**Kick-off: remote-controlled dancing astronaut**

A discount retail chain wants a toy astronaut for children from six up. It glides, turns and dances to its own music, by remote control or when a hand is waved before its chest. The chain sets the shelf price first and reopens ours every year. This is a cheap product, so every part and every minute on the bench counts. Plan for 100,000 a year.

What it must do:
- Go forwards and backwards and turn on the spot, with legs and arms moving as if it walked. Cross a metre of table within 8 s.
- Play for 2 hours on a charge, from a 3.7 V rechargeable supply, at an average of 0.9 W.
- Fit a carton space of 300 mm high, 180 mm wide and 95 mm deep, and weigh no more than 450 g.
- Stand on a 10° slope, whichever way it faces.

What it must survive:
- The toy standard's pull of 90 N on hands and head, and twist of 0.34 N m on the hands.
- A child's push of 20 N on any limb, in any direction, and limbs forced while it dances.
- A jammed foot, without overheating.

Safety: the off button must cut the power even if the software hangs, and the toy must not move while charging. Only an adult with a tool may reach the battery, and the cover's fasteners must stay with the cover.

Given from outside: the handset sends infrared at 38 kHz. The charging lead gives 5 V through a 3.5 x 1.35 mm barrel plug.

We are a plastics moulder with hand assembly: screwdrivers, small presses, no automatic line. Moulds with side-moving cores are slow to build and to keep running, so allow them for two pieces at most.

The designer's answer:

## What the brief turns into

The toy must look as if it walks, yet 0.9 W and a low price leave room for very few motors. Three cases size the structure:

- 90 N along a hanging arm, or upwards on the head.
- 20 N sideways at the sole, the longest lever on the toy.
- 20 N fore and aft at the sole, which tries to tip the foot.

The speed target is 0.125 m/s.

## Who does the walking

| Layout | Result at the brief's limits |
|---|---|
| A servo at each leg joint, real steps | Ten small servos at only 50 mA each take 1.9 W; the limit is 0.9 W |
| One motor in the body, legs swung over one-way rollers | Cheapest drive, but it can't back up or turn on the spot |
| A driven roller in each boot, rigid legs | Glides and spins, but the limbs stand still |
| **A driven roller in each boot, jointed passive legs** | Two motors do everything; the floor moves the legs |

The last one wins. Both boots together give a glide, against each other a spin. Short opposed pulses swing the legs.

## Keeping the soles flat

A one-piece leg swinging 10° would tilt its boot. Over the 48 mm between drive and idle roller, that lifts one of them by 8 mm. So each leg has a knee, and a link parallel to the thigh holds the boot level. Hip and knee are 48.3 mm apart, so ±10° moves a boot 8.4 mm each way.

A fore-and-aft push of 20 N at the sole, 89.5 mm below the knee, puts 158 N in the link, whose lever is 11.3 mm at the worse end of the stride. Its H-section of 5 x 5.2 mm buckles near 390 N (π² x 2,700 MPa x 34 mm⁴ / 48.3² mm²).

Nothing yet stops both legs from swinging the same way and carrying the body off its boots. A rocker between two stride levers makes the legs oppose each other, so the body stays midway. The upper end of each lever works a crank on the shoulder and swings the arm ±20°, against the leg of its side. The arms therefore need no motor and no wires. The crank's sprung teeth slip at 0.05 N m when a child forces the arm.

## The hip's long lever

20 N at the sole, 137.5 mm below the hip, is 2.75 N m. The pelvis wall is about 2 mm thick; alone it would have to react that with over 1,000 N at each edge. So both levers run on one steel shaft, 50 mm long. Each hub bears on two lands 12.5 mm apart, with 220 N on each. Where the shaft steps from 5 to 4.5 mm the moment is 2.2 N m, which gives 245 MPa. That is near the yield of soft wire, so the wire's temper matters. It must be ordered hard-drawn, with a yield of at least 350 MPa, 1.4 times that stress.

## Drive in the boot

A size 130 motor at 9,000 rpm lies across each boot. Four spur stages, 30/10 three times and 29/10, give 78.3:1. The 26 mm tyre turns at 115 rpm, or 0.157 m/s. Three stages of 30/10 would give 0.45 m/s, and a full stride of 16.8 mm would last 0.04 s, too short to time without sensors. Here it lasts 0.11 s.

- **Torque available:** 0.5 mN m x 78.3 x 0.65 = 25 mN m, or 2 N at each tyre.
- **Torque needed:** a 390 g toy on a 10° slope needs 0.66 N from both.
- **Jammed roller:** 75 mN m puts about 10 N on the last gear's teeth. At module 0.5 and 2.4 mm width that is near 30 MPa, which acetal carries. Each motor's resettable fuse should then trip.

The compound gears turn on steel pins, the axle in greased plain bores. At 115 rpm ball bearings would earn nothing. The same gearbox fits both boots, facing the same way. The axle's far end therefore has its bearing in the inner half of the left boot and the outer half of the right one.

## Arms, hands and head that stay on

Each arm closes round a shoulder hub, whose journal is trapped between the torso halves. The 90 N pull has 84 N across the hub, 11.7 mm from the bulkhead's middle: 1 N m on a 9 mm journal, or 14 MPa. The fist has a headed 7 mm peg caught in the forearm (90 N / 38 mm² = 2.3 MPa). The head has a keyed neck with a flange under a 1.8 mm plate in the torso. O-rings brake shoulder and wrist, so a raised arm stays up.

## Sensing and power

Two infrared emitters sit 10.5 mm either side of one 38 kHz receiver, which also hears the handset. A black baffle with three rings through the chest keeps stray light out of the receiver.

One 500 mAh cell feeds everything. The belt button toggles a latch that opens the supply transistor without asking the controller, and the charging lead holds that latch off.

## Pieces, materials, processes

At 100,000 a year moulds pay for every plastic piece.

| Pieces | Material | Process and what it asks |
|---|---|---|
| Torso, helmet, arms, thighs, boots | White ABS | Injection moulded halves, 1.8 mm walls, draft from the seam |
| Cell cover, speaker clamp | White ABS | Injection moulded |
| Fists, thigh pads, ear discs, badge, button | Grey ABS | Injection moulded; colour without paint |
| Gear case and cover, baffle, drive roller | Black ABS | Injection moulded |
| Levers, rocker, links, cranks, hubs, gears, idle rollers | Acetal | Injection moulded; runs on steel and ABS |
| Visor, three lenses | PC | Injection moulded, gates out of sight |
| Tyres | TPE | Injection moulded |
| Hip shaft, drive axles | C10C steel | Cut from wire and cold-formed; axle seats knurled |
| Touch foil, cell pad | Copper, foam | Die-cut |
| Three boards | FR4 | Etched, parts placed |
| Motors, capacitors, cell, speaker, charge socket and nut, switch, plugs, headers and in-line socket, pins, O-rings, retaining rings, screws | Bought | None |

Torso, helmet and arms part fore and aft, legs sideways, so most openings lie on a seam or along the mould's travel. Only the torso front needs slides, for the two holes of the link pin.

## Wires and assembly

Two wires run from each motor up through knee and thigh, slack at both pivots. A slot in the torso front pinches them while the back goes on.

Boots, legs, arms and head are built first. Levers, arms, head and plugs are then laid into the open torso front, where the worker sees them all. The legs are screwed on from the sides, and the rear half closes over everything with five screws. The cell goes in last, under a cover whose two waisted screws are kept by retaining rings.

## Check against the brief

| Target | Verdict |
|---|---|
| 300 x 180 x 95 mm | Met: about 270 x 160 x 85 mm |
| 450 g | Met by estimate: 390 g |
| 1 m in 8 s | Met by calculation for a glide: 6.4 s; while the legs swing, the slower boot must keep 60% of full speed, which the timing of the moves has yet to show |
| 2 h at 0.9 W | 500 mAh x 3.7 V / 0.9 W = 2.06 h; to be tested, as both motors running without pause take 1.4 W, so the dances must rest them over a third of the time |
| 10° slope | Missed by about 1 mm facing uphill, by estimate: with the mass centre about 115 mm up, it needs 20 mm behind it, and the drive rollers touch 19 mm behind the body's middle. The toy would rock back towards its heels; whether they hold it is to be tested. The drive axles must move back 3 mm, to 22 mm against the 20.3 mm needed, and gear case and heel must make room. Facing downhill, the tyres then carry only (29 - 20.3) / 51 = 17% of the weight, 0.64 N, to hold 0.66 N, and would probably slip: the idle rollers must move forward as far as the toe's screw allows, about 3 mm, and the toe's lower edge with them, or their openings would break through it. That puts 0.8 N on the tyres, which then need a friction of about 0.8 (0.66 / 0.8). Their grip is to be tested, and so is the mass centre, on whose estimate the drive axles' spare 1.7 mm rests. Facing across is met: the tyres reach 38 mm out. The drag of each stopped motor must hold 0.055 mN m (0.33 N x 13 mm / 78.3), still to be measured |
| 90 N pull | Low stresses in hub and peg of a hanging arm; pulled upwards when raised, it puts 940 N on its stop (90 N x 75 / 7.15 mm), near 65 MPa, so the ABS stop must grow; neck, bulkheads and seams to be tested |
| 0.34 N m twist | 56 N on the wrist's stop, about 7 MPa; to be tested |
| 20 N on a limb | Link has margin; hip shaft at 245 MPa, the link pin and the arms' stops to be tested. Forced arms slip; both legs forced the same way load the rocker's post with 210 N (2 x 20 N x 48.3 / 9.2 mm), and its strength must be worked out |
| Jammed foot | Not shown: each motor has a resettable fuse that trips by 0.42 A, and stalls at 0.45 A, but with the cell below 3.45 V it may not trip. The motor's heat from up to 1.4 W must be worked out, then tested |
| Both ways, turning, moving limbs | To be tested: the floor must swing the legs |
| Handset, hand sensing, charging plug | Socket fits the plug; infrared to be tested |
| Its own music | Speaker and amplifier provided; sound to be tested |
| Off button, no motion while charging | Latch provided; circuit to be tested |
| Battery cover | Met: two screws, kept in the cover |
| Side cores in two pieces at most | Met: one |
| Low cost | Not costed: parts, moulds and bench time must be priced before release |

Weak spots I accept: 41 screws driven by hand, moves timed without feedback, and lenses held by glue alone. A sideways pull of 90 N on a boot, beyond what the brief asks there, would bend the hip shaft.

The model below still has the rollers in their old places and the arms' stops at their old size, and names no temper for the shaft. Rollers and stops hold up its release, because they change the moulds of boots, gear case and arms; the temper is only a line in the steel order.

design.py (build123d, millimetres) builds the pieces and their assembly, and ends with product, the parts list, where each made piece names the folder of its shop programs. Part 1 of 3:

FILE: design.py
"""Astronaut toy humanoid, 270 mm tall. It faces -y; its left side is +x.

Each boot drives itself on a roller. Thigh and leg link form a parallelogram that keeps the boot level,
a rocker sets the legs against each other, and each leg's stride lever swings the arm of its side.
"""

import math
from collections import defaultdict, namedtuple
from functools import cache

from build123d import *


X, Y, Z = Vector(1, 0, 0), Vector(0, 1, 0), Vector(0, 0, 1)
FRONT, REAR = -1, 1  # halves of helmet, torso, arm and fist, along y
INNER, OUTER = -1, 1  # halves of the left thigh and boot, along x


def tan(degrees):
    return math.tan(math.radians(degrees))


# Mouldings
WALL = 1.8
DRAFT = 1.5  # on outer faces
RIB_DRAFT = 0.6  # on ribs, bosses and bores
WELL_DRAFT = 1
SHUT_DRAFT = 4  # on the edges of openings, where the mould's halves shut on each other
COVE = 0.5  # radius of inside corners, at the roots of ribs and of thin walls
GATE_POCKET = 0.6  # room for what a gate leaves standing
RELIEF = 0.4  # height of raised panels, depth of panel lines
LINE = 0.6  # width of panel lines
THROUGH = 60  # a feature that runs on until it meets the shell
LEAD_IN = 0.4  # chamfer at the mouth of a bore
FIT = 0.08  # play of an acetal bore on a steel pin
RIM_PIN_D, RIM_PIN_L, RIM_BOSS_D = 1.8, 2, 3.8  # pins along the seams keep the halves flush
RIM_SLOT = 0.4  # their sockets are so much longer than wide, since two halves never shrink alike

# Tapping screws, and the boss and well that each joins
SCREW_D, HEAD_D, HEAD_H = 2.3, 4.4, 1.9
PILOT_D, CLEAR_D, COUNTERBORE_D = 1.9, 2.6, 5
BOSS_D, WELL_D, WELL_FLOOR, SPIGOT = 5, 7.6, 2, 1
PIVOT_PLAY, SPIGOT_PLAY = 0.15, 0.3  # of a boss in its well: where it is a pivot, and where rim pins set the halves
RING_BORE, RING_CORD, RING_GAP = 5, 1.5, 1.2  # the O-rings that brake shoulders and wrists are squeezed 20%

# Axes of the left side
HEAD = Vector(0, 0, 246)
SHOULDER = Vector(40.5, 0, 205)  # the swing (x) and spread (y) axes cross here
WRIST = Pos(68, 0, 135.2) * Rot(0, -10, 0)
HIP = Vector(0, 0, 139)
KNEE = Vector(0, -5, 91)
ANKLE = Vector(0, -1, 34)
STRIDE, ROCK, SWING, SPREAD, TWIST = 10, 8.5, 20, 80, 90  # degrees
LEFT_TWIST = -22
LINK_OFFSET = Vector(0, -13, -4.5)  # from hip and knee to the leg link's pivots
CRANK = 23  # shoulder axis to the pin in the stride lever's fork
ROCKER = Vector(0, -9.2, HIP.Z)

# Sculpted bodies. A row is a level section: z, its two ends on the seam, its depth to the minus and the plus side of
# the seam, its fullness (2 is an ellipse), and how far its ends rise above its middle (one number, or one for each).
# across: the axis along which the ends lie; tail: fullness of the far end over the near one; arch: flatness of a drop.
# The backs of torso and limbs follow their flanks
Body = namedtuple("Body", "across seam rows tail arch", defaults=(1, 2))
CHEST = Body("x", 0, (
    (177, -18, 18, 17, 13, 3, -2),
    (181, -28, 28, 23, 18, 3.2, -13),
    (184, -35, 35, 26, 21.5, 3.8, -16),
    (186, -35, 35, 26.7, 22.5, 4, -11),
    (190, -34.5, 34.5, 27, 23, 4, -4),
    (194, -33, 33, 27, 23, 4, 0),
    (198, -34, 34, 27, 23, 3.8, 0),
    (203, -38.5, 38.5, 27, 23, 3.4, 1),
    (208, -41.5, 41.5, 23, 22, 3, 2.5),
    (213, -43, 43, 19, 19.5, 2.8, 4.5),
    (216.5, -44.3, 44.3, 15.5, 17, 2.6, 6.5),
    (218.4, -41.5, 41.5, 13, 14.5, 2.5, 7.6),
    (219.2, -34, 34, 11, 12, 2.5, 6.2),
    (219.6, -23, 23, 9.5, 10, 2.4, 2.7),
    (219.9, -14, 14, 7.5, 7.5, 2.2, 1),
    (220.1, -7, 7, 5, 5, 2, 0.2),
), arch=4)
CHEST_CORE = Body("x", 0, (  # the chest without its tight corners: the room lies a wall inside it
    (177, -16, 16, 16, 12, 3, -1),
    (181, -28, 28, 23, 18, 3.2, -12.5),
    (185, -35, 35, 26.3, 22, 3.8, -15.5),
    (189, -34.7, 34.7, 27, 23, 4, -7),
    (194, -33, 33, 27, 23, 4, 0),
    *CHEST.rows[6:9],
    (212.5, -43, 43, 19.3, 19.7, 2.8, 4),
    (217, -43.5, 43.5, 15, 16.5, 2.6, 8),
    (219, -35, 35, 11.5, 12.5, 2.5, 6.6),
    *CHEST.rows[-3:],
), arch=4)
WAIST = Body("x", 0, (
    (156.2, -27, 27, 23.2, 18.3, 2.5, -3.5),
    (157.3, -28.2, 28.2, 24, 19, 2.5, -3.6),
    (160, -28.2, 28.2, 24, 19, 2.5, -3.7),
    (163, -28, 28, 24, 19, 2.5, -4),
    (166, -27, 27, 24, 19, 2.5, -5),
    (171, -27.3, 27.3, 24.5, 19, 2.5, -6),
    (177, -28, 28, 25.3, 19.5, 2.9, -6),
    (183, -27.5, 27.5, 26, 20.5, 3.5, -3),
    (188, -24, 24, 24.5, 20, 3.3, 0),
    (192, -21, 21, 22, 18, 3, 0),
))
WAIST_RIM = Body("x", 0, (
    (157, -22, 22, 18.5, 14, 2.5, -2.5),
    (157.1, -25.5, 25.5, 21.7, 17, 2.5, -3.3),
    (157.2, -28.2, 28.2, 24.2, 19.1, 2.5, -3.6),
    (158.2, -29.3, 29.3, 25.3, 20.1, 2.5, -3.6),
    (159.8, -29.3, 29.3, 25.3, 20.1, 2.5, -3.7),
    (161.2, -28, 28, 24, 19, 2.5, -3.7),
    (162, -25.5, 25.5, 21.7, 17, 2.5, -3.3),
    (163, -22, 22, 18.5, 14, 2.5, -2.5),
))
BELT = Body("x", 0, (
    (161, -16, 16, 13, 9, 2.5, -3),
    (163.5, -20, 20, 17, 12.5, 2.5, -5.5),
    (165, -24, 24, 21, 16, 2.5, -7),
    (166, -27, 27, 24, 19, 2.5, -8),
    (167.3, -29, 29, 26, 20.4, 2.5, -8),
    (170.6, -29, 29, 26.3, 20.5, 2.5, -8),
    (174, -28.8, 28.8, 26.4, 20.5, 2.5, -8),
    (175.3, -27, 27, 24.5, 19, 2.5, -8),
    (176.3, -24, 24, 21.5, 16, 2.5, -7),
    (177.5, -20, 20, 17, 12.5, 2.5, -5.5),
    (180, -16, 16, 13, 9, 2.5, -3),
))
PELVIS = Body("x", 0, (
    (123, -2, 2, 2, 2, 2),
    (123.3, -6.5, 6.5, 7.5, 6, 2.4),
    (124.8, -10.3, 10.3, 13, 10, 2.6),
    (129, -14.3, 14.3, 18, 14, 3),
    (133.3, -17.8, 17.8, 21, 16, 4),
    (137.5, -17.8, 17.8, 22.3, 17.3, 5),
    (143, -17.8, 17.8, 23, 17.7, 5),
    (148, -17.8, 17.8, 23, 17.7, 5),
    (151.5, -17.8, 17.8, 22.7, 17.7, 4.5),
    (153.5, -20.5, 20.5, 22.4, 17.5, 3.2),
    (157, -23, 23, 22.2, 17.4, 2.6),
    (162, -24, 24, 22.2, 17.4, 2.5),
))
UPPER_ARM = Body("x", 0, (
    (171.3, 45, 63, 8, 8, 2.6, -0.6, 0.6),
    (171.4, 41.5, 66.5, 10.8, 10.3, 2.6, -0.9, 0.9),
    (172.3, 39.3, 69, 12.8, 12.3, 2.6, -1, 1),
    (175, 38.6, 67.8, 12.8, 12.3, 2.6, -0.6, 0.6),
    (179, 37.8, 65, 12.4, 12, 2.7),
    (185, 36.5, 61, 11.7, 11.4, 2.8),
    (192, 35, 57, 10.8, 10.5, 2.9),
    (199, 32.8, 53.3, 9.8, 9.7, 3),
    (205, 31.6, 50.2, 9.3, 9.3, 3.2),
    (209.5, 32.6, 48.2, 8.8, 8.8, 3.2),
    (212.5, 35.4, 45.6, 7.8, 7.8, 3),
    (213.6, 38.3, 42.7, 5.2, 5.2, 2.6),
    (213.8, 39.7, 41.3, 2.8, 2.8, 2.2),
))
ELBOW = Body("x", 0, (
    (161, 46, 66.5, 10.3, 9.7, 2.5),
    (166, 45.3, 65.8, 10.3, 9.7, 2.5),
    (171, 44.8, 65.3, 10.3, 9.7, 2.5),
    (177, 43.5, 63, 10, 9.5, 2.5),
))
FOREARM = Body("x", 0, (
    (134.7, 56, 74, 10, 9, 2.3, -1.6, 1.6),
    (134.8, 52.5, 77, 12.5, 11, 2.3, -2.1, 2.1),
    (136.8, 50, 78.5, 14, 12, 2.2, -2.2, 2.2),
    (141, 48, 79.2, 15, 12.7, 2.1, -1.5, 1.5),
    (147, 46, 79, 15.5, 13, 2.1),
    (154, 44, 77.3, 15.5, 13, 2.1),
    (160, 42.5, 74.3, 14.7, 12.7, 2.1),
    (164, 43, 70.5, 13, 12, 2.1),
    (167, 45.3, 66.3, 11, 10.3, 2.1),
    (168.3, 48.5, 61.5, 7, 7, 2.1),
), tail=1.25)
PALM = Body("x", 0, (  # about the wrist
    (-20.5, 0.5, 3, 4, 4, 2.6),
    (-20.3, -2, 5.5, 8, 8, 2.8),
    (-18.5, -4, 8.3, 10.3, 10.3, 3),
    (-15, -4.3, 9.3, 11.2, 11.2, 3),
    (-11, -4.5, 9.8, 11.5, 11.5, 3),
    (-6.5, -6.5, 9.8, 11.5, 11.5, 3),
    (-3, -7.3, 9, 11, 11, 3),
    (-0.5, -6.8, 7, 9.5, 9.5, 3),
))
THIGH = Body("y", 31, (
    (69, -26, 5, 21, 18.5, 3.2),
    (73, -26, 5.2, 21.2, 18.4, 3.2, 7, 0),
    (77, -26.5, 5.6, 21.3, 18, 3.2, 10.5, 0),
    (80, -29.6, 6.1, 22, 17.6, 3.3, 11, 0),
    (83, -29.6, 6.6, 21.8, 16.7, 3.3, 10.5, 0),
    (86, -27.4, 7.2, 21.2, 15.7, 3.1, 10, 0),
    (91, -27.5, 8, 21.3, 15.4, 3, 8, 0),
    (98, -27.8, 8.5, 21.7, 15.2, 2.8, 4, 0),
    (105, -27.7, 8.3, 22.2, 15, 2.5),
    (115, -26.3, 9, 22.4, 14.3, 2.4),
    (121, -25.2, 10, 21.2, 13, 2.6),
    (126, -24, 11.3, 16.3, 11.8, 3.2),
    (131, -22.3, 12.5, 13, 10.3, 4),
    (136, -20.3, 13.2, 12.9, 8.8, 4.5),
    (142, -17, 12.7, 12.9, 7.3, 4.5),
    (147, -12.7, 10.5, 12.8, 5.8, 4),
    (150, -8, 7, 12, 4.3, 3.2),
    (151.3, -4, 3.6, 8, 2.8, 2.6),
    (151.5, -1.2, 1.2, 2.5, 1, 2),
))
SHIN = Body("y", 32.5, (
    (9, -12, 20, 12, 14, 2.8, 0, 0),
    (14.5, -19, 29, 18, 20.5, 2.8, 12, 0),
    (18.5, -25.3, 36, 24.5, 27, 2.8, 19, 1),
    (23.5, -26.5, 35.5, 24.5, 27, 2.8, 17, 2),
    (30, -26.7, 33, 24.5, 26.8, 2.8, 14, 3),
    (39, -27, 29.5, 24, 25.5, 2.7, 9, 2),
    (49, -27, 24.5, 23.2, 23.3, 2.7, 4, 1),
    (60, -26.5, 18, 22.2, 19.3, 2.8),
    (71, -25, 12, 21, 16, 3),
    (80, -23.2, 7.3, 19.5, 13.8, 3),
    (86, -23.4, 5, 18, 12, 3),
    (92, -24, 4, 17, 11.3, 3),
    (99, -24, 3.3, 16.3, 11, 3),
), tail=0.82)
SOLE = Body("y", SHIN.seam, (  # with the band round the foot
    (1.5, -37.5, 35, 17.5, 20, 3.8),
    (2.7, -40, 37, 19.7, 22.3, 3.8, 0.4, 0),
    (5.2, -42.8, 38.7, 21.5, 24.7, 3.8, 2.6, 0),
    (7.3, -44.8, 40, 23, 26.6, 3.8, 4.3, 0),
    (8.5, -45, 40, 23.2, 26.8, 3.8, 4.5, 0),
    (10.5, -44.7, 39.8, 23.1, 26.6, 3.8, 4.6, 0),
    (14, -44, 39.2, 22.9, 26.2, 3.8, 4.6, 0),
    (17.5, -43.2, 38.3, 22.6, 25.8, 3.8, 4.6, 0),
    (19.3, -40.5, 35.5, 20, 23, 3.8, 4.6, 0),
    (20.5, -36, 31, 16, 19, 3.8, 3, 0),
), tail=0.66)
VAMP = Body("y", SHIN.seam, (
    (13, -42.6, 37.6, 21.7, 24.8, 3.8, 4.5, 0),
    (17, -42.5, 37, 21.8, 24.8, 3.8, 4.5, 0),
    (22, -40, 34.5, 20.8, 23.5, 3.7, 4, 0),
    (27, -33.5, 31.5, 19.3, 21.5, 3.4, 2.5, 0),
    (31, -26, 28, 17, 18.5, 3.2, 1.5, 0),
    (34, -19, 23, 13, 14, 3.1, 0, 0),
), tail=SOLE.tail)
FOOT_ROOM = Body("y", SHIN.seam, (*SOLE.rows[:3], (8.5, -44.8, 40, 23, 26.5, 3.8, 4.5, 0), *VAMP.rows[1:]), SOLE.tail)

# Helmet, about its centre
HELMET_R, VISOR_D, VISOR_Y, VISOR_TIP = 24, 37, -14, -24
BEZEL_D = 40
VISOR_SEAT, FACE_Y = -12.3, -10.7  # front and back of the plate behind the visor
EAR_D, EAR_RIM_X, EAR_TIP_X, EAR_FLANGE_X, EAR_FLANGE = 20, 23, 24.8, 19.4, 0.8
NECK_D, NECK_FOOT, NECK_END, NECK_KEY, NECK_PLATE = 24, 218.2, 214.4, 19, 2.2
HELMET_SCREWS = tuple((0, z, 1, 10) for z in (-11, 11))  # x, z, y of the joint, pilot depth
HELMET_PINS = tuple((x, z) for x in (-14, 14) for z in (-16, 16))  # x, z
HOOK_ANGLES, HOOK_SWEEP, HOOK_Y, HOOK_T, BARB, BARB_ROOM = (45, 135, 225, 315), 14, -5.3, 1.1, 0.6, 0.2  # the visor's hooks
HOOK_W, HOOK_TIP, TAB_ANGLE = 4.7, HOOK_Y + 2.4, 90  # a plain tab at the chin, as long as the hooks, takes the visor's gate
EYE_X, EYE_D, EYE_BOARD, EYE_BOARD_Y, EYE_PEG = 8, 6, (26, 12), -5.5, (-4.5, 3.5)

# Torso
WINDOW_Z, WINDOW_PITCH, EMITTER_D, RECEIVER_D = 189.5, 10.5, 6, 7.5
WINDOWS = ((-1, EMITTER_D), (0, RECEIVER_D), (1, EMITTER_D))
RING_WALL, RING_Y, LENS_T, LENS_FLAT = 1, -26.8, 1.5, 0.5  # each lens lies in a black ring that comes through the chest
BADGE_Z, BADGE = 199.7, 7.5
BUTTON_Z, BUTTON_D, BUTTON_TIP = 170.8, 9.5, -28.8
CHEST_LINE = ((21.6, 162.5), (21.8, 185), (22.8, 205), (23.5, 226))
PELVIS_LINE = ((-17, 149.6), (-5.8, 149.6), (-4, 142.6), (4, 142.6), (5.8, 149.6), (17, 149.6))
HOOD_MOUTH_D = 28
CHEST_SEAT, BUTTON_SEAT = -24, -22  # inside the chest
BUTTON_TRAVEL, BUTTON_PLAY = 0.3, 0.4  # the button can float outward, so that no stack of tolerances holds the switch down
TORSO_SCREWS = ((-24, 215.6, 1, 13), (24, 215.6, 1, 13), (-27.5, 177, -8, 9.5), (27.5, 177, -8, 9.5), (0, 129.6, -7, 8))  # as the helmet's
TORSO_PINS = tuple((hand * x, z) for hand in (1, -1) for x, z in ((31.7, 186), (24.7, 157), (12, 130.7)))
BEARING_X, BULKHEAD_X, PELVIS_X = 13, 28, 15.7  # inner faces of the shoulder's two bearings and of the hip's
JOURNAL_D, COLLAR_D, RUNNING = 9, 12, 0.3
HIP_JOURNAL_D, HIP_SHAFT_D, HIP_END_D, HIP_LAND, SADDLE_X, LEAD_SLOT_Z = 10, 5, 4.5, 2.9, 8, 147
BOARD_T = 1.2
MAIN_BOARD, MAIN_BOARD_AT, MAIN_SCREWS = (40, 35), Vector(0, -15, 165), ((-13, 13.5), (12, -4.5))
SENSOR_BOARD, SENSOR_BOARD_AT, SENSOR_SCREWS = ((-21, -6), (21, -6), (21, 7.5), (-21, 7.5)), Vector(0, -17.5, WINDOW_Z), ((-17.5, 0), (17.5, 0))
SENSOR_HOLES, FOIL_HOLE, EYE_LEAD = [(3.75 - 1.5 * k, 6) for k in range(6)], (6.5, 6), ((6, -4), (8.5, -4))  # for soldered wires
SPEAKER, SPEAKER_D, SPEAKER_T, CLAMP_X, CLAMP_T = Vector(0, 14.2, 165), 27, 4.3, 16.6, 1.4
GRILLE_D, GRILLE_Y, GRILLE_HOLE = 26, 20.8, 1.8
CELL, CELL_X, POCKET, POCKET_AT = (32, 25, 7), 3, (40, 26), Vector(0, 14.4, 196.5)
POCKET_BACK = POCKET_AT.Y - 1.6
BAY_W, BAY_WINDOW = 5.4, (5, 8.4)  # the cell's connector lies beside it, and either end of its lead passes the window
COVER, COVER_Y, COVER_T, COVER_SCREW_X, COVER_PAD = (54, 28.5), 22.8, 1.6, 23.5, 0.8
COVER_SCREW_L, WAIST_D, WAIST_L, KEEPER_D, KEEPER_T = 12, 1.5, 7.2, 4, 0.4  # a ring on each screw's waist keeps it in the cover
JACK, JACK_PANEL, JACK_THREAD, JACK_L, NUT_T = Vector(-18, 21.5, 175.5), 2.5, 6, 7, 1.8
PIN_D, LEVER_X, LEVER_T, CRANK_PIN_D, BALL_D = 3, 9.7, 2.6, 3.5, 4.4
CRANK_X, CRANK_T, CLUTCH_D, DETENT, KEEPER_RIB_Y = 6.3, 3, 8, 1, 2
HIP_SHAFT_L, LINK_PIN_L, SHIN_PIN_L = 50, 70, 16
ROCKER_D, ROCKER_T, ROCKER_POST_D, ROCKER_PLAY = 9, 3.6, 5, 0.2
GUSSET_PITCH, GUSSET_T, GUSSET_H = 3.3, 1.1, 18  # over the rocker's post

# Arm and fist
LUG_D, LUG_T, PIVOT_D = 17, 5.4, 5
STOP_R, STOP_FROM, STOP_SWEEP = 5.3, -124, 35  # the arm's stop block runs in a notch of the lug's rim
ARM_SCREWS = ((52, 181, -3, 7), (61, 153, -6, 7.5))  # as the helmet's
ARM_PINS = ((53.8, 193.5), (39.5, 183), (46.3, 156), (76.3, 144))
ARM_PANEL = ((40.5, 174.8, 2), (64.8, 176.5, 2), (54, 195, 30), (42.5, 211, 1.5), (35.5, 197, 6))
FOREARM_PANEL = ((52.5, 138.6, 3), (76, 141.8, 3), (73, 158, 3), (58, 165.5, 8), (46, 160, 3))
PEG_D, PEG_HEAD_D, PEG_NECK, PEG_HEAD_T, PEG_LUG = 7, 10, 3.9, 1.8, 5
FIST_WALL, FIST_SCREW = 1.5, (2.8, -11, -3, 7)
FIST_PINS, FIST_LINE_Z = ((6.7, -4.5),), -8.5
THUMB_ROOT, KNUCKLES = (-0.4, -5.7), ((-1.5, -17.3, 7), (-11.4, -14.6, 6.4))
FINGER_BONES = (((-1, -16.2), (-11, -14, 2), (-12.2, -18, 2), (-6, -21, 8), (-1, -20)), ((-9.8, -14), (-9.8, -7.3, 1.6), (-13.6, -7.3, 1.6), (-13.6, -14)))

# Thigh
KNEE_DISC_D, KNEE_DISC_X = 19.5, (8.2, 49.2)
FLAP_R, FLAP_FOOT, TONGUE_W, TONGUE_TOP, KNEE_GAP = 20.5, 71.5, 21.6, 98, 0.5
NOTCH_Z = (87.5, 93.5)  # top of the notch for the tongue, at the front and the back
KNEE_JOINT = KNEE + X * 38  # the knee's pivot is the well and the boss of its screw
KNEE_PLAY = 0.12
KNEE_BORE = {  # where the well and the boss pass the tongue's walls
    INNER: WELL_D + 2 * tan(WELL_DRAFT) * (KNEE_JOINT.X + SPIGOT - THIGH.seam + TONGUE_W / 2) + KNEE_PLAY,
    OUTER: BOSS_D + 2 * tan(RIB_DRAFT) * (THIGH.seam + TONGUE_W / 2 - KNEE_JOINT.X) + KNEE_PLAY,
}
THIGH_PINS = ((-25, 104), (-21.8, 123), (5.7, 103), (8.2, 124), (6.7, 146.5))  # y, z
KEY_D, KEY_FLATS, KEY_X, HIP_BOSS_D = 8.6, 7.6, (18, 33), 11.8  # the stride lever's hub in the thigh
THIGH_PANEL = ((17, 93.5, 1), (24, 97.5, 10), (THIGH.seam, 98.3), (37, 97.3, 10), (42.5, 94, 1), (42, 120, 40), (36.5, 143, 3), (THIGH.seam, 143.5), (23, 143, 3), (22.5, 128, 10), (16, 118, 10))
PAD = ((-7.8, 147.3, 4), (-8.5, 116, 4.5), (5, 116, 5), (7, 147.3, 4))
PAD_T, PAD_BASE_X, PAD_SEAT_X, PAD_FLOOR, PAD_PEG_Z, PAD_RIBS = 1.8, 33, 34.5, 1.5, 123, (120.5, 124.5, 128.5, 132.5)
LINK_X, LINK_T, LINK_W, LINK_EYE_D, LINK_SEAT_D = 28.5, 5, 5.2, 5.6, 6.4

# Boot
ANKLE_DISC_D, ANKLE_DISC_X = 22, (5.8, 61.5)
INSTEP = (20.5, 44.5, -25.5, 38)  # the tab on the instep: x, x, front, top
SHIN_PANEL = ((14.5, 43.5, 5), (SHIN.seam, 42.7), (53, 43.5, 5), (44.5, 72, 1), (SHIN.seam, 72.6), (16.5, 72, 1))
TOE_LINE_Y, WELL_LIP_X = -33, 25
BOOT_SCREWS = ((-40, 15, 15), (-23.5, 52, 11), (28.8, 29, 12.5), (6, 64, 13))  # y, z, pilot depth
BOOT_PINS = ((-22.4, 69.5), (-32.8, 26.6), (20.5, 51), (37, 10))  # y, z
DRIVE_X, MOUNT_D, PEG_FIT_D, IDLE_AXLE_L = 34, 4.2, 2.9, 30  # middle of the rollers, and the posts that carry gearbox and idle axle

# Foot drive, x from the rollers' middle: four spur stages, 10 to 30 three times and 10 to 29, 78.3 to 1
MODULE, PINION_TEETH, WHEEL_TEETH, OUTPUT_TEETH, SHIFT, BACKLASH = 0.5, 10, 30, 29, 0.3, 0.1
WHEEL_T, PINION_T, MOTOR_PINION_T, OUTPUT_T, GEAR_STEP, GEAR_PIN_D = 2, 2.7, 3, 2.4, 2.5, 2
WHEEL_HUB_R, WHEEL_GROOVE = 2.2, 0.7
TYRE_D, RIM_D, TYRE_W, AXLE_D, IDLER_D, IDLER_W, HUB_PROUD = 26, 21, 8, 3, 14, 16, 0.2
ROLLER_WALL, HUB_D = 1.4, 6.4
PLATE_X, FLOOR_X, MOTOR_X, CASE_WALL, OUTBOARD_X = 4.4, 6.5, 7.3, 1.2, 5.2
MOTOR_D, MOTOR_FLATS, MOTOR_L = 20, 15, 25  # size 130
MOTOR_PAD_Y, MOTOR_PAD_W, CRUSH = 5.5, 2, 0.04  # pads at the mouth of the motor's cup, and how far the can presses them
VENT_DRAFT = 3  # the mould's halves shut on each other along the vents
GRIP_Z, GRIP_D, GRIP_GAP = 7.2, 2.4, 1.5  # two posts above the motor's tags pinch its wires
AXLE, IDLER, MOTOR = Vector(0, 19, TYRE_D / 2), Vector(0, -29, IDLER_D / 2), Vector(0, 0, 31.5)
CASE_SCREWS, CASE_EARS, EAR_HALF = (Vector(0, -6.5, 11.5), Vector(0, 14, 34.3)), (Vector(0, -13, 18), Vector(0, 20.5, 39)), 9
STAGE = MODULE * (PINION_TEETH + WHEEL_TEETH) / 2
LAST_STAGE = MODULE * (PINION_TEETH + OUTPUT_TEETH) / 2
RATIO = (WHEEL_TEETH / PINION_TEETH) ** 3 * OUTPUT_TEETH / PINION_TEETH


def bearing(a, b):
    """Angle of the line from a to b, seen along x."""
    return math.degrees(math.atan2(b.Z - a.Z, b.Y - a.Y))


def toward(a, length, angle):
    return a + (Y * length).rotate(Axis.X, angle)


FIRST_PIN = toward(MOTOR, STAGE, -90)
SECOND_PIN = toward(FIRST_PIN, STAGE, -35)
SPAN = (AXLE - SECOND_PIN).length
THIRD_PIN = toward(SECOND_PIN, STAGE, bearing(SECOND_PIN, AXLE) + math.degrees(math.acos((STAGE**2 + SPAN**2 - LAST_STAGE**2) / (2 * STAGE * SPAN))))
GEARS = tuple(pin + X * (FLOOR_X + 0.2 + GEAR_STEP * level) for pin, level in ((FIRST_PIN, 2), (SECOND_PIN, 1), (THIRD_PIN, 0)))
LOW_ROOF, HIGH_ROOF = GEARS[2].X + PINION_T + WHEEL_T + 0.3, GEARS[0].X + PINION_T + WHEEL_T + 0.7

# Sockets on the main board's back: kind, place from the board's middle (x, z), angle as seen from the board's front
PLUGS = {"ZH2": (2, 1.5, 4.5, 3.5, 4.5), "ZH6": (6, 1.5, 10.5, 3.5, 4.5), "PH3": (3, 2, 7.9, 4.5, 6)}  # JST: ways, pitch, length, width, height
SOCKETS = {"sensor": ("ZH6", 0, 14.5, 180), "eyes": ("ZH2", 17, 12, 90), "speaker": ("ZH2", 17, 4, 90), "charge": ("ZH2", -17, 5.5, 90), "left motor": ("ZH2", 5.5, -14.5, 0), "right motor": ("ZH2", -5.5, -14.5, 0), "cell": ("PH3", -16.5, -2, 90)}


# ---------------------------------------------------------------- shapes that many pieces use


def faired(rows):
    """Rows at even steps along the smooth curves that the given rows steer."""
    rows = [(*r, r[6]) if len(r) == 7 else (*r, 0, 0)[:8] for r in rows]
    beyond = lambda a, b: tuple(2 * p - q for p, q in zip(a, b))
    net = [beyond(rows[0], rows[1]), *rows, beyond(rows[-1], rows[-2])]
    for k in range(2 * len(rows) - 1):
        i = min(k // 2, len(rows) - 2)
        t = k / 2 - i
        weights = ((1 - t) ** 3, 3 * t**3 - 6 * t * t + 4, -3 * t**3 + 3 * t * t + 3 * t + 1, t**3)
        yield [sum(w * v for w, v in zip(weights, column)) / 6 for column in zip(*net[i : i + 4])]


def half_section(body, side, z, lo, hi, minus, plus, n, rise_lo, rise_hi):
    """Poles (across, depth, z) of one row's curve from seam to seam."""
    poles, bow = [], (rise_hi + rise_lo) / 2
    for t in (0, 1 / 3, *range(1, 12), 12 - 1 / 3, 12):
        c, s, power = math.cos(t * math.pi / 12), math.sin(min(t, 12 - t) * math.pi / 12), 2 / (n * body.tail if t < 6 else n)
        u, h = math.copysign(abs(c) ** power if 1 <= t <= 11 else 1, c), (plus if side > 0 else minus) * s**power
        rise = (rise_hi - bow) * u + bow * abs(u) ** (body.arch if bow < 0 else 2)
        poles.append(Vector((lo + hi) / 2 + u * (hi - lo) / 2, h, z + rise))
    return poles


def heading(points, k):
    return sum(((b - a).normalized() for a, b in zip(points[max(k - 1, 0) : k + 1], points[max(k, 1) : k + 2])), Vector())


@cache
def skin(body, side, inset=0.0, first=0, last=None):
    """The half of a body on that side of its seam, lofted through rows first to last.
    With an inset it lies that far inside (outside, if negative) and reaches 1 past the seam."""
    net = [half_section(body, side, *row) for row in faired(body.rows)]
    normals = [[heading(row, j).cross(heading([r[j] for r in net], i)).normalized() for j in range(len(row))] for i, row in enumerate(net)]
    for row, out in zip(net, normals):
        for j in range(1, len(row) - 1):  # the inset, and the draft, which grows with the depth
            row[j] = row[j] - out[j] * inset - Vector(out[j].X, 0, out[j].Z) * (tan(DRAFT) * row[j].Y)
        for j, k in ((0, 1), (-1, -2)):
            foot = -1.0 if inset else 0.0
            row[j] = Vector(row[k].X, foot, row[k].Z) + Vector(out[k].X, 0, out[k].Z).normalized() * (tan(DRAFT) * (row[k].Y - foot))
    net = net[2 * first : None if last is None else 2 * last + 1]
    for rows, way in ((net, 1), (net[::-1], -1)):  # flat ends, with draft
        a, b, crown = rows[0][0], rows[0][-1], rows[0][7]
        chord = lambda p: a.Z + (b.Z - a.Z) * (p.X - a.X) / (b.X - a.X)
        tilt = way * max(way * (crown.Z - chord(crown)) / (crown.Y - a.Y), tan(DRAFT))
        lifts = [chord(p) + tilt * (p.Y - a.Y) - p.Z for p in rows[0]]
        for row, share in zip(rows, (1, 0.7, 0.35, 0.1)):
            for p, lift in zip(row, lifts):
                p.Z += lift * share
    across, pull = (X, Y) if body.across == "x" else (Y, X)
    knots = [0, 0, 0, *range(13), 12, 12, 12]
    curves = [Edge.make_bspline([across * p.X + pull * (body.seam + side * p.Y) + Z * p.Z for p in row], knots, 3) for row in net]
    outer = Shell.make_loft([Wire([curve]) for curve in curves]).face()
    edges = sorted(outer.edges(), key=lambda e: side * pull.dot(e @ 0.5))
    chords = [Edge.make_line(e @ 0, e @ 1) for e in edges[2:]]
    return Solid(Shell([outer, Face(Wire(edges[:2] + chords)), *(Face(Wire([e, c])) for e, c in zip(edges[2:], chords))])).fix()


def rod(at, way, d, length, draft=0.0):
    """A round from a point along a way; a positive draft widens it."""
    plane = Plane(Vector(at), x_dir=Y if abs(way.Y) < 0.9 and abs(way.X) > 0.5 else X, z_dir=way)
    return Solid.make_cone(d / 2, d / 2 + length * tan(draft), length, plane) if draft else Solid.make_cylinder(d / 2, length, plane)


def outline(corners, grow=0.0):
    """A closed wire through corners (u, v) or (u, v, radius), moved outward by grow."""
    points = [Vector(c[0], c[1]) for c in corners]
    turn = math.copysign(1, sum(a.cross(b).Z for a, b in zip(points, points[1:] + points[:1])))
    ways = [(b - a).normalized() for a, b in zip(points, points[1:] + points[:1])]
    moved = [p + (a + b).cross(Z) * (turn * grow / (1 + a.dot(b))) for p, a, b in zip(points, ways[-1:] + ways, ways)]
    runs = []
    for p, a, b, corner in zip(moved, ways[-1:] + ways, ways, corners):
        r = corner[2] if len(corner) > 2 else 0
        back = r * tan(a.get_angle(b) / 2)
        runs.append((p - a * back, p + (b - a).normalized() * (math.hypot(r, back) - r), p + b * back) if r else (p,))
    edges = []
    for run, after in zip(runs, runs[1:] + runs[:1]):
        if len(run) > 1:
            edges.append(Edge.make_three_point_arc(*run))
        edges.append(Edge.make_line(run[-1], after[0]))
    return Wire(edges)


def prism(plane, corners, depth, draft=0.0):
    """An outline on a plane, extruded by depth along its normal (against it, if negative); a positive draft widens it."""
    if not draft:
        return Solid.extrude(Face(plane * outline(corners)), plane.z_dir * depth)
    return Solid.make_loft([plane * outline(corners), plane.offset(depth) * outline(corners, abs(depth) * tan(draft))], ruled=True)


def span(u0, u1, v0, v1, r=0):
    return ((u0, v0, r), (u1, v0, r), (u1, v1, r), (u0, v1, r))


def centred(u, v, width, height, r=0):
    return span(u - width / 2, u + width / 2, v - height / 2, v + height / 2, r)


def flipped(corners, hand):
    return tuple((hand * u, *rest) for u, *rest in corners)


def sector(centre, r0, r1, start, end):
    """The four corners of a piece of a ring about a place (x, z)."""
    return tuple((centre.X + r * math.cos(math.radians(a)), centre.Z + r * math.sin(math.radians(a))) for r, a in ((r0, start), (r1, start), (r1, end), (r0, end)))


def stroke(points, width=LINE):
    """The outline of a line of that width through the points."""
    points = [Vector(*p) for p in points]
    aside = [heading(points, k) for k in range(len(points))]
    aside = [a.cross(Z) * (width / a.length**2 if 0 < k < len(points) - 1 else width / 2) for k, a in enumerate(aside)]
    return tuple((p.X, p.Y) for p in [*(p + a for p, a in zip(points, aside)), *(p - a for p, a in zip(points[::-1], aside[::-1]))])


def at_y(y):
    """The plane (x, z) at that y. Its normal is -y."""
    return Plane.XZ.offset(-y)


def at_x(x):
    """The plane (y, z) at that x."""
    return Plane.YZ.offset(x)


def along_y(corners, y, side, depth=THROUGH, draft=0.0):
    return prism(at_y(y), corners, -side * depth, draft)


def along_x(corners, x, side, depth=THROUGH, draft=0.0):
    return prism(at_x(x), corners, side * depth, draft)


def rib(corners, side):
    """A wall inside a half that opens along y, from the seam to the shell."""
    return along_y(corners, -2 * side, side, 34, RIB_DRAFT)


def wedge(at, way, thickness, reach):
    """A slab across the seam y = 0, reach wide each way: both of its faces have draft along y."""
    thin = reach * tan(RIB_DRAFT)
    corners = ((0, 0), (thin, -reach), (thickness - thin, -reach), (thickness, 0), (thickness - thin, reach), (thin, reach))
    return prism(Plane(at, x_dir=way, z_dir=way.cross(Y)).offset(-reach), corners, 2 * reach)


def disc(at, way, d, thickness):
    return rod(at - way, way, d, thickness + 2) & wedge(at, way, thickness, d / 2 + 1)


def arc_slot(plane, centre, radius, start, sweep, width, depth):
    with BuildPart() as slot:
        with BuildSketch(plane):
            with BuildLine(mode=Mode.PRIVATE) as path:
                CenterArc(centre, radius, start, sweep)
            SlotArc(path.edge(), width)
        extrude(amount=depth, dir=plane.z_dir)
    return slot.part


def flatted(plane, d, flats, depth, draft=0.0):
    """A round with two flats, which face along the plane's y."""
    return rod(plane.origin, plane.z_dir * math.copysign(1, depth), d, abs(depth), draft) & prism(plane, centred(0, 0, 2 * d, flats), depth, draft)


def mouth(at, way, d, size=LEAD_IN):
    """The lead-in of a bore that starts at a point and runs along a way."""
    return rod(at, way, d + 2 * size, size + 0.1, -45)


def peg(at, way, d, length, draft=0.0, tip=0.3):
    """A round with a chamfered tip."""
    shank = length - tip
    return rod(at, way, d, shank, draft) + rod(at + way * shank, way, d + 2 * shank * tan(draft), tip, -45)


def rim_bosses(places, way, d=RIM_BOSS_D):
    """Swellings of the wall at places on the seam; way leads into the half."""
    return [rod(at - way * 1.5, way, d, 24, RIB_DRAFT) for at in places]


def rim_pins(places, way):
    return [peg(at, -way, RIM_PIN_D, RIM_PIN_L, -RIB_DRAFT) for at in places]


def rim_sockets(places, way, anchor, depth=RIM_PIN_L + 0.4):
    """One round fit, at the anchor, sets the halves to each other; every other socket is a slot that points at it."""
    cuts, d = [], RIM_PIN_D + 0.08
    for at in places:
        if at == anchor:
            cuts += [rod(at, way, d, depth, -RIB_DRAFT), mouth(at, way, d, 0.3)]
            continue
        for width, length, taper in ((d, depth, RIB_DRAFT), (d + 0.6, 0.4, 45)):
            with BuildPart(mode=Mode.PRIVATE) as slot:
                with BuildSketch(Plane(at, x_dir=anchor - at, z_dir=way)):
                    SlotCenterToCenter(RIM_SLOT, width)
                extrude(amount=length, taper=taper)
            cuts.append(slot.part)
    return cuts


def on_seam(places, x=None):
    """Places (x, z) on the seam y = 0, or (y, z) on a seam at that x."""
    return [Vector(u, 0, z) if x is None else Vector(x, u, z) for u, z in places]


def boss(at, way, length=THROUGH):
    """The post that a screw cuts its thread in; at is its tip, way the screw's travel."""
    return rod(at, way, BOSS_D, length, RIB_DRAFT)


def pilot(at, way, depth):
    return [rod(at, way, PILOT_D, depth, -RIB_DRAFT), rod(at, way, PILOT_D + 0.6, 0.3, -45)]


def well(at, way):
    """The post that takes the screw's head, and the boss's tip as a spigot."""
    return rod(at + way * SPIGOT, -way, WELL_D, THROUGH, WELL_DRAFT)


def boss_tip(at, way, length):
    """What of a boss stands past the seam."""
    return rod(at, way, BOSS_D - 0.1, length, RIB_DRAFT)


def well_tip(at, way, length):
    return rod(at + way * SPIGOT, -way, WELL_D - 0.1, length, WELL_DRAFT)


def counterbore(at, way):
    return [rod(at, -way, CLEAR_D, WELL_FLOOR), rod(at - way * WELL_FLOOR, -way, COUNTERBORE_D, THROUGH, RIB_DRAFT)]


def well_bores(at, way, play=SPIGOT_PLAY):
    return [rod(at, way, BOSS_D + play, SPIGOT + 0.1, 5), mouth(at + way * SPIGOT, -way, BOSS_D + play + 0.15), *counterbore(at, way)]


def screw_posts(screws, side, pins, swelling=RIM_BOSS_D):
    """Bosses and sockets in a front half, or wells and rim pins in a rear one, for screws (x, z, y of the joint, pilot depth)
    driven from behind: the posts, what stands past the seam, and the holes."""
    places, pins = [(Vector(x, y, z), depth) for x, z, y, depth in screws], on_seam(pins)
    posts = [(boss if side == FRONT else well)(at, -Y) for at, _ in places] + rim_bosses(pins, Y * side, swelling)
    if side == FRONT:
        return posts, [boss_tip(at, -Y, at.Y) for at, _ in places if at.Y > 0], [h for at, depth in places for h in pilot(at, -Y, depth)] + rim_sockets(pins, -Y, pins[0])
    return posts, [well_tip(at, -Y, SPIGOT - at.Y) for at, _ in places if at.Y < SPIGOT] + rim_pins(pins, Y), [h for at, _ in places for h in well_bores(at, -Y)]


def sharp_edges(part, inward, where, longer=6):
    """The inside corners of a piece (inward) or the outside edges of a room, whose middles lie where asked."""
    sides = defaultdict(list)
    for face in part.faces():
        for edge in face.edges():
            if edge.length > longer and where(edge @ 0.5):
                sides[edge].append(face.normal_at(edge @ 0.5))
    turns = {edge: normals[0].get_signed_angle(normals[-1], edge % 0.5) for edge, normals in sides.items()}
    return [edge for edge, turn in turns.items() if (-turn if inward else turn) > 60]


def other_hand(part):
    with BuildPart() as mirrored:
        add(part)
        mirror(about=Plane.YZ, mode=Mode.REPLACE)
    return mirrored.part


# ---------------------------------------------------------------- head


def helmet_skin(side):
    foot = NECK_FOOT - HEAD.Z
    with BuildPart() as helmet:
        with BuildSketch(Plane.XY):
            with BuildLine():
                if side == FRONT:
                    crown = CenterArc((0, 0), HELMET_R, 0, -24)
                    bezel = TangentArc(crown @ 1, (BEZEL_D / 2, VISOR_Y + 0.3), tangent=crown % 1)
                    Polyline(bezel @ 1, (BEZEL_D / 2 - 0.6, VISOR_Y - 0.3), (0, VISOR_Y - 0.3), (0, 0), crown @ 0)
                else:
                    crown = CenterArc((0, 0), HELMET_R, 0, 90)
                    Polyline(crown @ 1, (0, 0), crown @ 0)
            make_face()
        revolve(axis=Axis.Y)
        for hand in (1, -1):
            add(rod(X * hand * 19.6, X * hand, 26.7, 4, -29) & disc(X * hand * 17, X * hand, 30, EAR_RIM_X - 17))
        add(disc(Z * foot, Z, NECK_D, 12))
        add(neck_key(0).moved(Pos(-HEAD)))
        add(disc(Z * (NECK_END - HEAD.Z), Z, NECK_D - 1, NECK_FOOT - NECK_PLATE - NECK_END))
        split(bisect_by=Plane.XZ, keep=Keep.TOP if side == FRONT else Keep.BOTTOM)
    return helmet.part


def neck_key(play):
    """The hexagon on the neck that keeps the head facing forward"""
    corners = [(X * (NECK_KEY / 2 + play)).rotate(Axis.Z, angle) for angle in range(0, 360, 60)]
    return prism(Plane.XY.offset(NECK_FOOT - NECK_PLATE - 0.5), [(c.X, c.Y) for c in corners], NECK_PLATE + 1)


def ear_holes():
    return [rod(X * hand * 16, X * hand, EAR_D + 0.2, 10) for hand in (1, -1)]


def neck_bore():
    return rod(Z * (NECK_FOOT - HEAD.Z - 6), Z, 13.5, 12)


def at_hooks(corners, sweep, angles=HOOK_ANGLES):
    """An outline (radius, y), swept about the visor's axis at each of its hooks."""
    return [Solid.revolve(Face(outline(corners)), sweep, Axis.Y).rotate(Axis.Y, angle - sweep / 2) for angle in angles]


def tapered_hooks(corners, angles=HOOK_ANGLES):
    """The same, narrowing from the visor's rim toward the tips."""
    taper = along_y(centred(VISOR_D / 2, 0, 10, HOOK_W), VISOR_SEAT, REAR, 12, -SHUT_DRAFT)
    return [hook & taper.rotate(Axis.Y, angle) for hook, angle in zip(at_hooks(corners, 2 * HOOK_SWEEP, angles), angles)]


def hook_slots(grow=0.0):
    """Through the plate behind the visor, with room for the hooks to spring inward"""
    r0, r1 = VISOR_D / 2 - 2.3 - grow, VISOR_D / 2 + 0.15 + grow
    return at_hooks(((r0, VISOR_SEAT - 1), (r1, VISOR_SEAT - 1), (r1, FACE_Y + 0.3), (r0, FACE_Y + 0.3)), HOOK_SWEEP + 4 + math.degrees(2 * grow / r0), (*HOOK_ANGLES, TAB_ANGLE))


def helmet_half(side):
    posts, tips, holes = screw_posts(HELMET_SCREWS, side, HELMET_PINS, RIM_BOSS_D if side == FRONT else RIM_PIN_D + 0.6)  # slim, so that the dome shows no sink
    with BuildPart() as room:
        Sphere(HELMET_R - WALL, rotation=(90, 0, 0))
        add(disc(Z * (NECK_FOOT - HEAD.Z + WALL), Z, NECK_D - 2 * WALL, 10))
        add(along_y(centred(0, 0, 2 * (EAR_FLANGE_X - 1.2), 70), -side, side, 30 if side == REAR else 1 - FACE_Y, -RIB_DRAFT), mode=Mode.INTERSECT)
        add(posts, mode=Mode.SUBTRACT)
        if side == FRONT:  # ledges for the visor's barbs
            r = VISOR_D / 2 + 0.17
            add(at_hooks(((r, VISOR_SEAT), (HELMET_R, VISOR_SEAT), (HELMET_R, HOOK_Y - BARB_ROOM), (r + 0.07, HOOK_Y - BARB_ROOM)), HOOK_SWEEP - 2), mode=Mode.SUBTRACT)
    with BuildPart() as half:
        add(helmet_skin(side))
        add(room.part, mode=Mode.SUBTRACT)
        add([*ear_holes(), neck_bore()], mode=Mode.SUBTRACT)
        add([disc(X * hand * (EAR_FLANGE_X - 0.15), X * hand, EAR_D + 2 * (EAR_FLANGE + GATE_POCKET), 1.5) for hand in (1, -1)], mode=Mode.SUBTRACT)  # trap the ear discs' flanges, with room for their gates
        if side == FRONT:
            add([rod(Y * VISOR_SEAT, -Y, VISOR_D + 0.3, 4, DRAFT), *hook_slots()], mode=Mode.SUBTRACT)
            add([boss(Y * EYE_BOARD_Y, -Y, EYE_BOARD_Y - FACE_Y), rod((EYE_PEG[0], EYE_BOARD_Y + 1.5, EYE_PEG[1]), -Y, 1.8, EYE_BOARD_Y + 1.5 - FACE_Y, RIB_DRAFT)])
            add(pilot(Y * EYE_BOARD_Y, -Y, 5.6), mode=Mode.SUBTRACT)
            add([rod((hand * EYE_X, FACE_Y + 1, 0), -Y, EYE_D, 3, 5) for hand in (1, -1)], mode=Mode.SUBTRACT)
        add(tips)
        add(holes, mode=Mode.SUBTRACT)
    return half.part


def make_helmet_front():
    return helmet_half(FRONT)


def make_helmet_rear():
    return helmet_half(REAR)


def make_visor():
    """A dome of even wall. Four hooks on its hidden rim snap behind ledges in the helmet"""
    r = VISOR_D / 2
    with BuildPart() as visor:
        with BuildSketch(Plane.XY):
            with BuildLine():
                outer = TangentArc((0, VISOR_TIP), (r - 0.05, VISOR_Y), tangent=(1, 0))
                inner = TangentArc((0, VISOR_TIP + 1.5), (r - 1.5, VISOR_Y + 0.5), tangent=(1, 0))
                Polyline(outer @ 1, (r, VISOR_SEAT), (r - 1.45, VISOR_SEAT), inner @ 1)
                Line(outer @ 0, inner @ 0)
            make_face()
        revolve(axis=Axis.Y)
        outer, inner = r + 0.08, r - HOOK_T
        add(tapered_hooks(((inner - 0.15, VISOR_SEAT), (r, VISOR_SEAT), (outer, HOOK_Y), (outer + BARB, HOOK_Y), (outer + BARB, HOOK_Y + 0.5), (outer - 0.3, HOOK_TIP), (inner, HOOK_TIP))))
        add(tapered_hooks(((r - 1.45, VISOR_SEAT), (r, VISOR_SEAT), (r - 0.1, HOOK_TIP), (r - 1.35, HOOK_TIP)), (TAB_ANGLE,)))
    return visor.part


def make_ear_disc():
    r, rim, tip = EAR_D / 2, EAR_RIM_X - EAR_FLANGE_X, EAR_TIP_X - EAR_FLANGE_X
    with BuildPart() as ear:
        with BuildSketch(Plane.XZ):
            with BuildLine():
                outer = TangentArc((0, tip), (r - 0.1, rim), tangent=(1, 0))
                inner = TangentArc((0, tip - 1.4), (r - 1.5, rim - 1), tangent=(1, 0))
                Polyline(outer @ 1, (r, 1.2), (r + EAR_FLANGE, 1.2), (r + EAR_FLANGE, 0), (r - 1.4, 0), inner @ 1)
                Line(outer @ 0, inner @ 0)
            make_face()
        revolve(axis=Axis.Z)
    return ear.part


# ---------------------------------------------------------------- torso


def hood_mouths():
    return [rod(Vector(hand * (BULKHEAD_X + WALL + 0.6), 0, SHOULDER.Z), X * hand, HOOD_MOUTH_D, 20) for hand in (1, -1)]


def neck_recess():
    return disc(Z * (NECK_FOOT - 0.15), Z, NECK_D + 0.4, 8)


def hip_bores():
    return [rod(HIP + X * hand * 14, X * hand, HIP_JOURNAL_D + RUNNING, 6) for hand in (1, -1)]

def wire_slots():
    """Above the hip journals. Each pinches a motor's lead in the front half while the back goes on"""
    return [along_y(centred(hand * 17, LEAD_SLOT_Z, 6, 0.9), -4.4, REAR, 4.4, 3) for hand in (1, -1)]


def saddles():
    """Two forks in the rear half grip the hip shaft above and below, so that it has no play along the legs"""
    r, lip = HIP_SHAFT_D / 2 - 0.01, -3
    seat = ((r, HIP.Z - r, r - 0.01), (r, HIP.Z + r, r - 0.01), (-1.2, HIP.Z + r), (lip - 0.5, HIP.Z + r + 1.3), (lip - 0.5, HIP.Z - r - 1.3), (-1.2, HIP.Z - r))
    return [along_y(centred(hand * SADDLE_X, HIP.Z, 1.4, 11.5), lip, REAR, 23, RIB_DRAFT) - along_x(seat, 0, hand, 12) for hand in (1, -1)]


def rocker_gussets(shoulder):
    """They tie the rocker's post to the front wall, for when both legs are forced the same way, and pass under the main board's foot"""
    foot, top = MAIN_BOARD_AT - Z * MAIN_BOARD[1] / 2, HIP.Z + GUSSET_H
    profile = ((-26, HIP.Z), (shoulder, HIP.Z), (shoulder, HIP.Z + 3.5), (foot.Y - 1.2, foot.Z - 0.2, 10), (-21.5, top), (-26, top))
    return [along_y(centred(hand * GUSSET_PITCH / 2, HIP.Z, GUSSET_T, 2 * GUSSET_H), shoulder, FRONT, 14, RIB_DRAFT) & along_x(profile, 0, hand, GUSSET_PITCH) for hand in (1, -1)]


def pocket_ribs():
    """On the back of the cell's pocket. Two keep the loops of the rear half's leads off the levers and cranks;
    two keep the cranks on their hubs, and end short of the gates on the hubs' ends"""
    guard, keeper = span(BEARING_X + 0.1, BEARING_X + 1.3, 183.5, 195.3), centred(CRANK_X - 0.9, SHOULDER.Z, 1.2, 10)
    return [along_y(flipped(corners, hand), top, REAR, POCKET_BACK + 0.6 - top, RIB_DRAFT) for corners, top in ((guard, -7), (keeper, KEEPER_RIB_Y)) for hand in (1, -1)]


def cell_pocket():
    """With a wall between the cell and the bay of its connector"""
    with BuildPart() as pocket:
        add(along_y(centred(0, POCKET_AT.Z, *POCKET, 1), POCKET_AT.Y, REAR, 12, DRAFT))
        add(along_y(centred(BAY.X + BAY_W / 2 + 0.6, BAY.Z - 3, 1.1, POCKET[1] - 4.6), COVER_Y - 1.6, FRONT, CELL[2] + 0.3, RIB_DRAFT), mode=Mode.SUBTRACT)
        fillet(pocket.faces().sort_by(Axis.Y)[0].edges(), COVE)
    return pocket.part


def chest_openings():
    """Windows, badge and button."""
    holes = [rod((k * WINDOW_PITCH, -20, WINDOW_Z), -Y, d + 0.1, 10, RIB_DRAFT) for k, d in WINDOWS]
    return [*holes, along_y(centred(0, BADGE_Z, BADGE + 0.1, BADGE + 0.1, 1.4), -20, FRONT, 10, RIB_DRAFT), rod((0, -20, BUTTON_Z), -Y, BUTTON_D + 0.3, 10, RIB_DRAFT)]


def on_board(at, places):
    return [at + Vector(x, 0, z) for x, z in places]


BOARD_SCREWS = on_board(MAIN_BOARD_AT, MAIN_SCREWS) + on_board(SENSOR_BOARD_AT, SENSOR_SCREWS)
CLAMP_SCREWS = on_board(SPEAKER - Y * SPEAKER_T, ((-CLAMP_X, 0), (CLAMP_X, 0)))
COVER_SCREWS = on_board(Vector(0, COVER_Y, POCKET_AT.Z), ((-COVER_SCREW_X, 0), (COVER_SCREW_X, 0)))
BAY = POCKET_AT - X * (POCKET[0] - BAY_W) / 2
CELL_LEAD = BAY - Z * 8.3
GRILLE = [Vector(SPEAKER.X, 0, SPEAKER.Z) + (X * r).rotate(Axis.Y, 360 * k / count) for r, count in ((0, 1), (4.3, 6), (8.6, 12)) for k in range(count)]
ROCKER_SEAT = ROCKER + Y * (ROCKER_T / 2 + ROCKER_PLAY)


def torso_skin(side):
    with BuildPart() as torso:
        for body in (CHEST, WAIST, BELT, PELVIS, WAIST_RIM):
            add(skin(body, side))
        if side == FRONT:
            with BuildPart(mode=Mode.PRIVATE) as lines:
                add([along_y(flipped(stroke(CHEST_LINE), hand), -5, FRONT, 30) for hand in (1, -1)])
                for body in (CHEST, WAIST, BELT):
                    add(skin(body, side, RELIEF), mode=Mode.SUBTRACT)
            add(lines.part, mode=Mode.SUBTRACT)
            add(along_y(stroke(PELVIS_LINE), -13, FRONT, 20) + along_y(stroke(((0, PELVIS_LINE[2][1]), (0, 126))), -13, FRONT, 20) - skin(PELVIS, side, RELIEF), mode=Mode.SUBTRACT)
            add(rod((0, -23, BUTTON_Z), -Y, BUTTON_D + 4.2, 4.2, -8))
        else:  # frame of the cell cover, and the pads of socket and speaker
            add(along_y(centred(0, POCKET_AT.Z, COVER[0] + 3.6, COVER[1] + 3.6, 4), 14, REAR, COVER_Y + COVER_T - 14, -DRAFT))
            add([rod(JACK, -Y, 12.6, 10, 3), rod((SPEAKER.X, GRILLE_Y, SPEAKER.Z), -Y, GRILLE_D, 6, 8)])
    return torso.part


def torso_room(side):
    """The hollow, less the bearing walls, seats and posts that stand in it"""
    with BuildPart() as room:
        add(skin(CHEST_CORE, side, WALL))
        add(skin(WAIST, side, WALL, first=1))
        add(skin(PELVIS, side, WALL))
        if side == REAR:
            add(along_y(centred(0, POCKET_AT.Z, COVER[0] - 0.4, COVER[1] - 2, 2.5), 10, REAR, COVER_Y - 1.6 - 10, -RIB_DRAFT))
            add(rod((SPEAKER.X, GRILLE_Y - WALL, SPEAKER.Z), -Y, GRILLE_D - 2 * WALL, 6, 8))
            add(along_y(centred(0, POCKET_AT.Z, POCKET[0] + 3, POCKET[1] + 3, 2.5), POCKET_BACK, REAR, 14, DRAFT), mode=Mode.SUBTRACT)
        ledge = SHOULDER.Z - HOOD_MOUTH_D / 2 - 1.8
        bulkhead = ((BULKHEAD_X + 0.2, 230), (BULKHEAD_X + 0.2, ledge), (40, ledge), (40, ledge + 1.2), (BULKHEAD_X + 1.4, ledge + 1.2), (BULKHEAD_X + 1.4, 230))
        floor, (x, z, *_) = SHOULDER.Z - COLLAR_D / 2 - 1.6, TORSO_SCREWS[1]
        bearing = ((BEARING_X, 230), (BEARING_X, floor), (BULKHEAD_X + 0.8, floor), (BULKHEAD_X + 0.8, floor + 1.2), (BEARING_X + 1.2, floor + 1.2), (BEARING_X + 1.2, 230))
        tie = centred((x + BULKHEAD_X + 0.8) / 2, z, BULKHEAD_X + 0.8 - x, 1.2 if side == FRONT else 5.4)  # floor and tie brace the bulkhead against a pull on the arm
        add([rib(flipped(c, hand), side) for hand in (1, -1) for c in (bulkhead, bearing)], mode=Mode.SUBTRACT)
        add(rib(span(-NECK_D / 2 - 1.6, NECK_D / 2 + 1.6, NECK_FOOT - NECK_PLATE + 0.25, 230), side), mode=Mode.SUBTRACT)
        fillet(sharp_edges(room.part, False, lambda p: side * p.Y > 0 and (p.Z > floor - 2 or p.Y > COVER_Y - WALL)), COVE)  # the walls that take a pull on the arms, and the cover's frame
        add([rib(flipped(c, hand), side) for hand in (1, -1) for c in (tie, span(PELVIS_X, 20, HIP.Z - 6.5, HIP.Z + 6.8))], mode=Mode.SUBTRACT)
        add(screw_posts(TORSO_SCREWS, side, TORSO_PINS)[0], mode=Mode.SUBTRACT)
        if side == FRONT:
            seats = [along_y(span(-15, 15, WINDOW_Z - 5.3, BADGE_Z + 4.3), CHEST_SEAT, FRONT, 6, DRAFT), rod((0, BUTTON_SEAT - BUTTON_PLAY, BUTTON_Z), -Y, BUTTON_D + 3.5, 6, DRAFT)]
            pin, shoulder = HIP + LINK_OFFSET, ROCKER.Y - ROCKER_T / 2 - ROCKER_PLAY
            seats += [along_y(flipped(span(PELVIS_X - 1.6, 20, pin.Z - 3.2, pin.Z + 3.2), hand), pin.Y + 3.2, FRONT, 20, RIB_DRAFT) for hand in (1, -1)]  # for the link pin
            seats += [rod(ROCKER_SEAT, -Y, ROCKER_POST_D, 18, RIB_DRAFT), along_y(centred(0, HIP.Z, 9, 1.1), shoulder, FRONT, 14, RIB_DRAFT), *rocker_gussets(shoulder)]  # for the rocker
            add(seats + [boss(at, -Y) for at in BOARD_SCREWS], mode=Mode.SUBTRACT)
        else:
            add(rod(SPEAKER - Y * 2, Y, SPEAKER_D + 2.8, 10, RIB_DRAFT) - rod(SPEAKER - Y * 3, Y, SPEAKER_D + 0.4, 3, -RIB_DRAFT) - rod(SPEAKER - Y, Y, SPEAKER_D - 2.4, 10, -RIB_DRAFT), mode=Mode.SUBTRACT)
            add([boss(at, Y) for at in CLAMP_SCREWS] + [boss(at - Y * 11.2, Y) for at in COVER_SCREWS], mode=Mode.SUBTRACT)
    return room.part


def link_pin_holes():
    """A light press in both sides of the pelvis takes out the link pin's play; the thighs shut it in"""
    return [rod(HIP + LINK_OFFSET + X * hand * 13, X * hand, PIN_D - 0.06, 8) for hand in (1, -1)]


def cover_screw_bores(at):
    """Room for the keeper ring and the waist, so that the screw comes free while it stays in the cover"""
    waist = WAIST_L - COVER_T - COVER_PAD - 0.3
    return [rod(at, -Y, KEEPER_D + 0.5, KEEPER_T + 0.3), rod(at, -Y, CLEAR_D, waist, -RIB_DRAFT), *pilot(at - Y * waist, -Y, COVER_SCREW_L - WAIST_L + 0.9)]
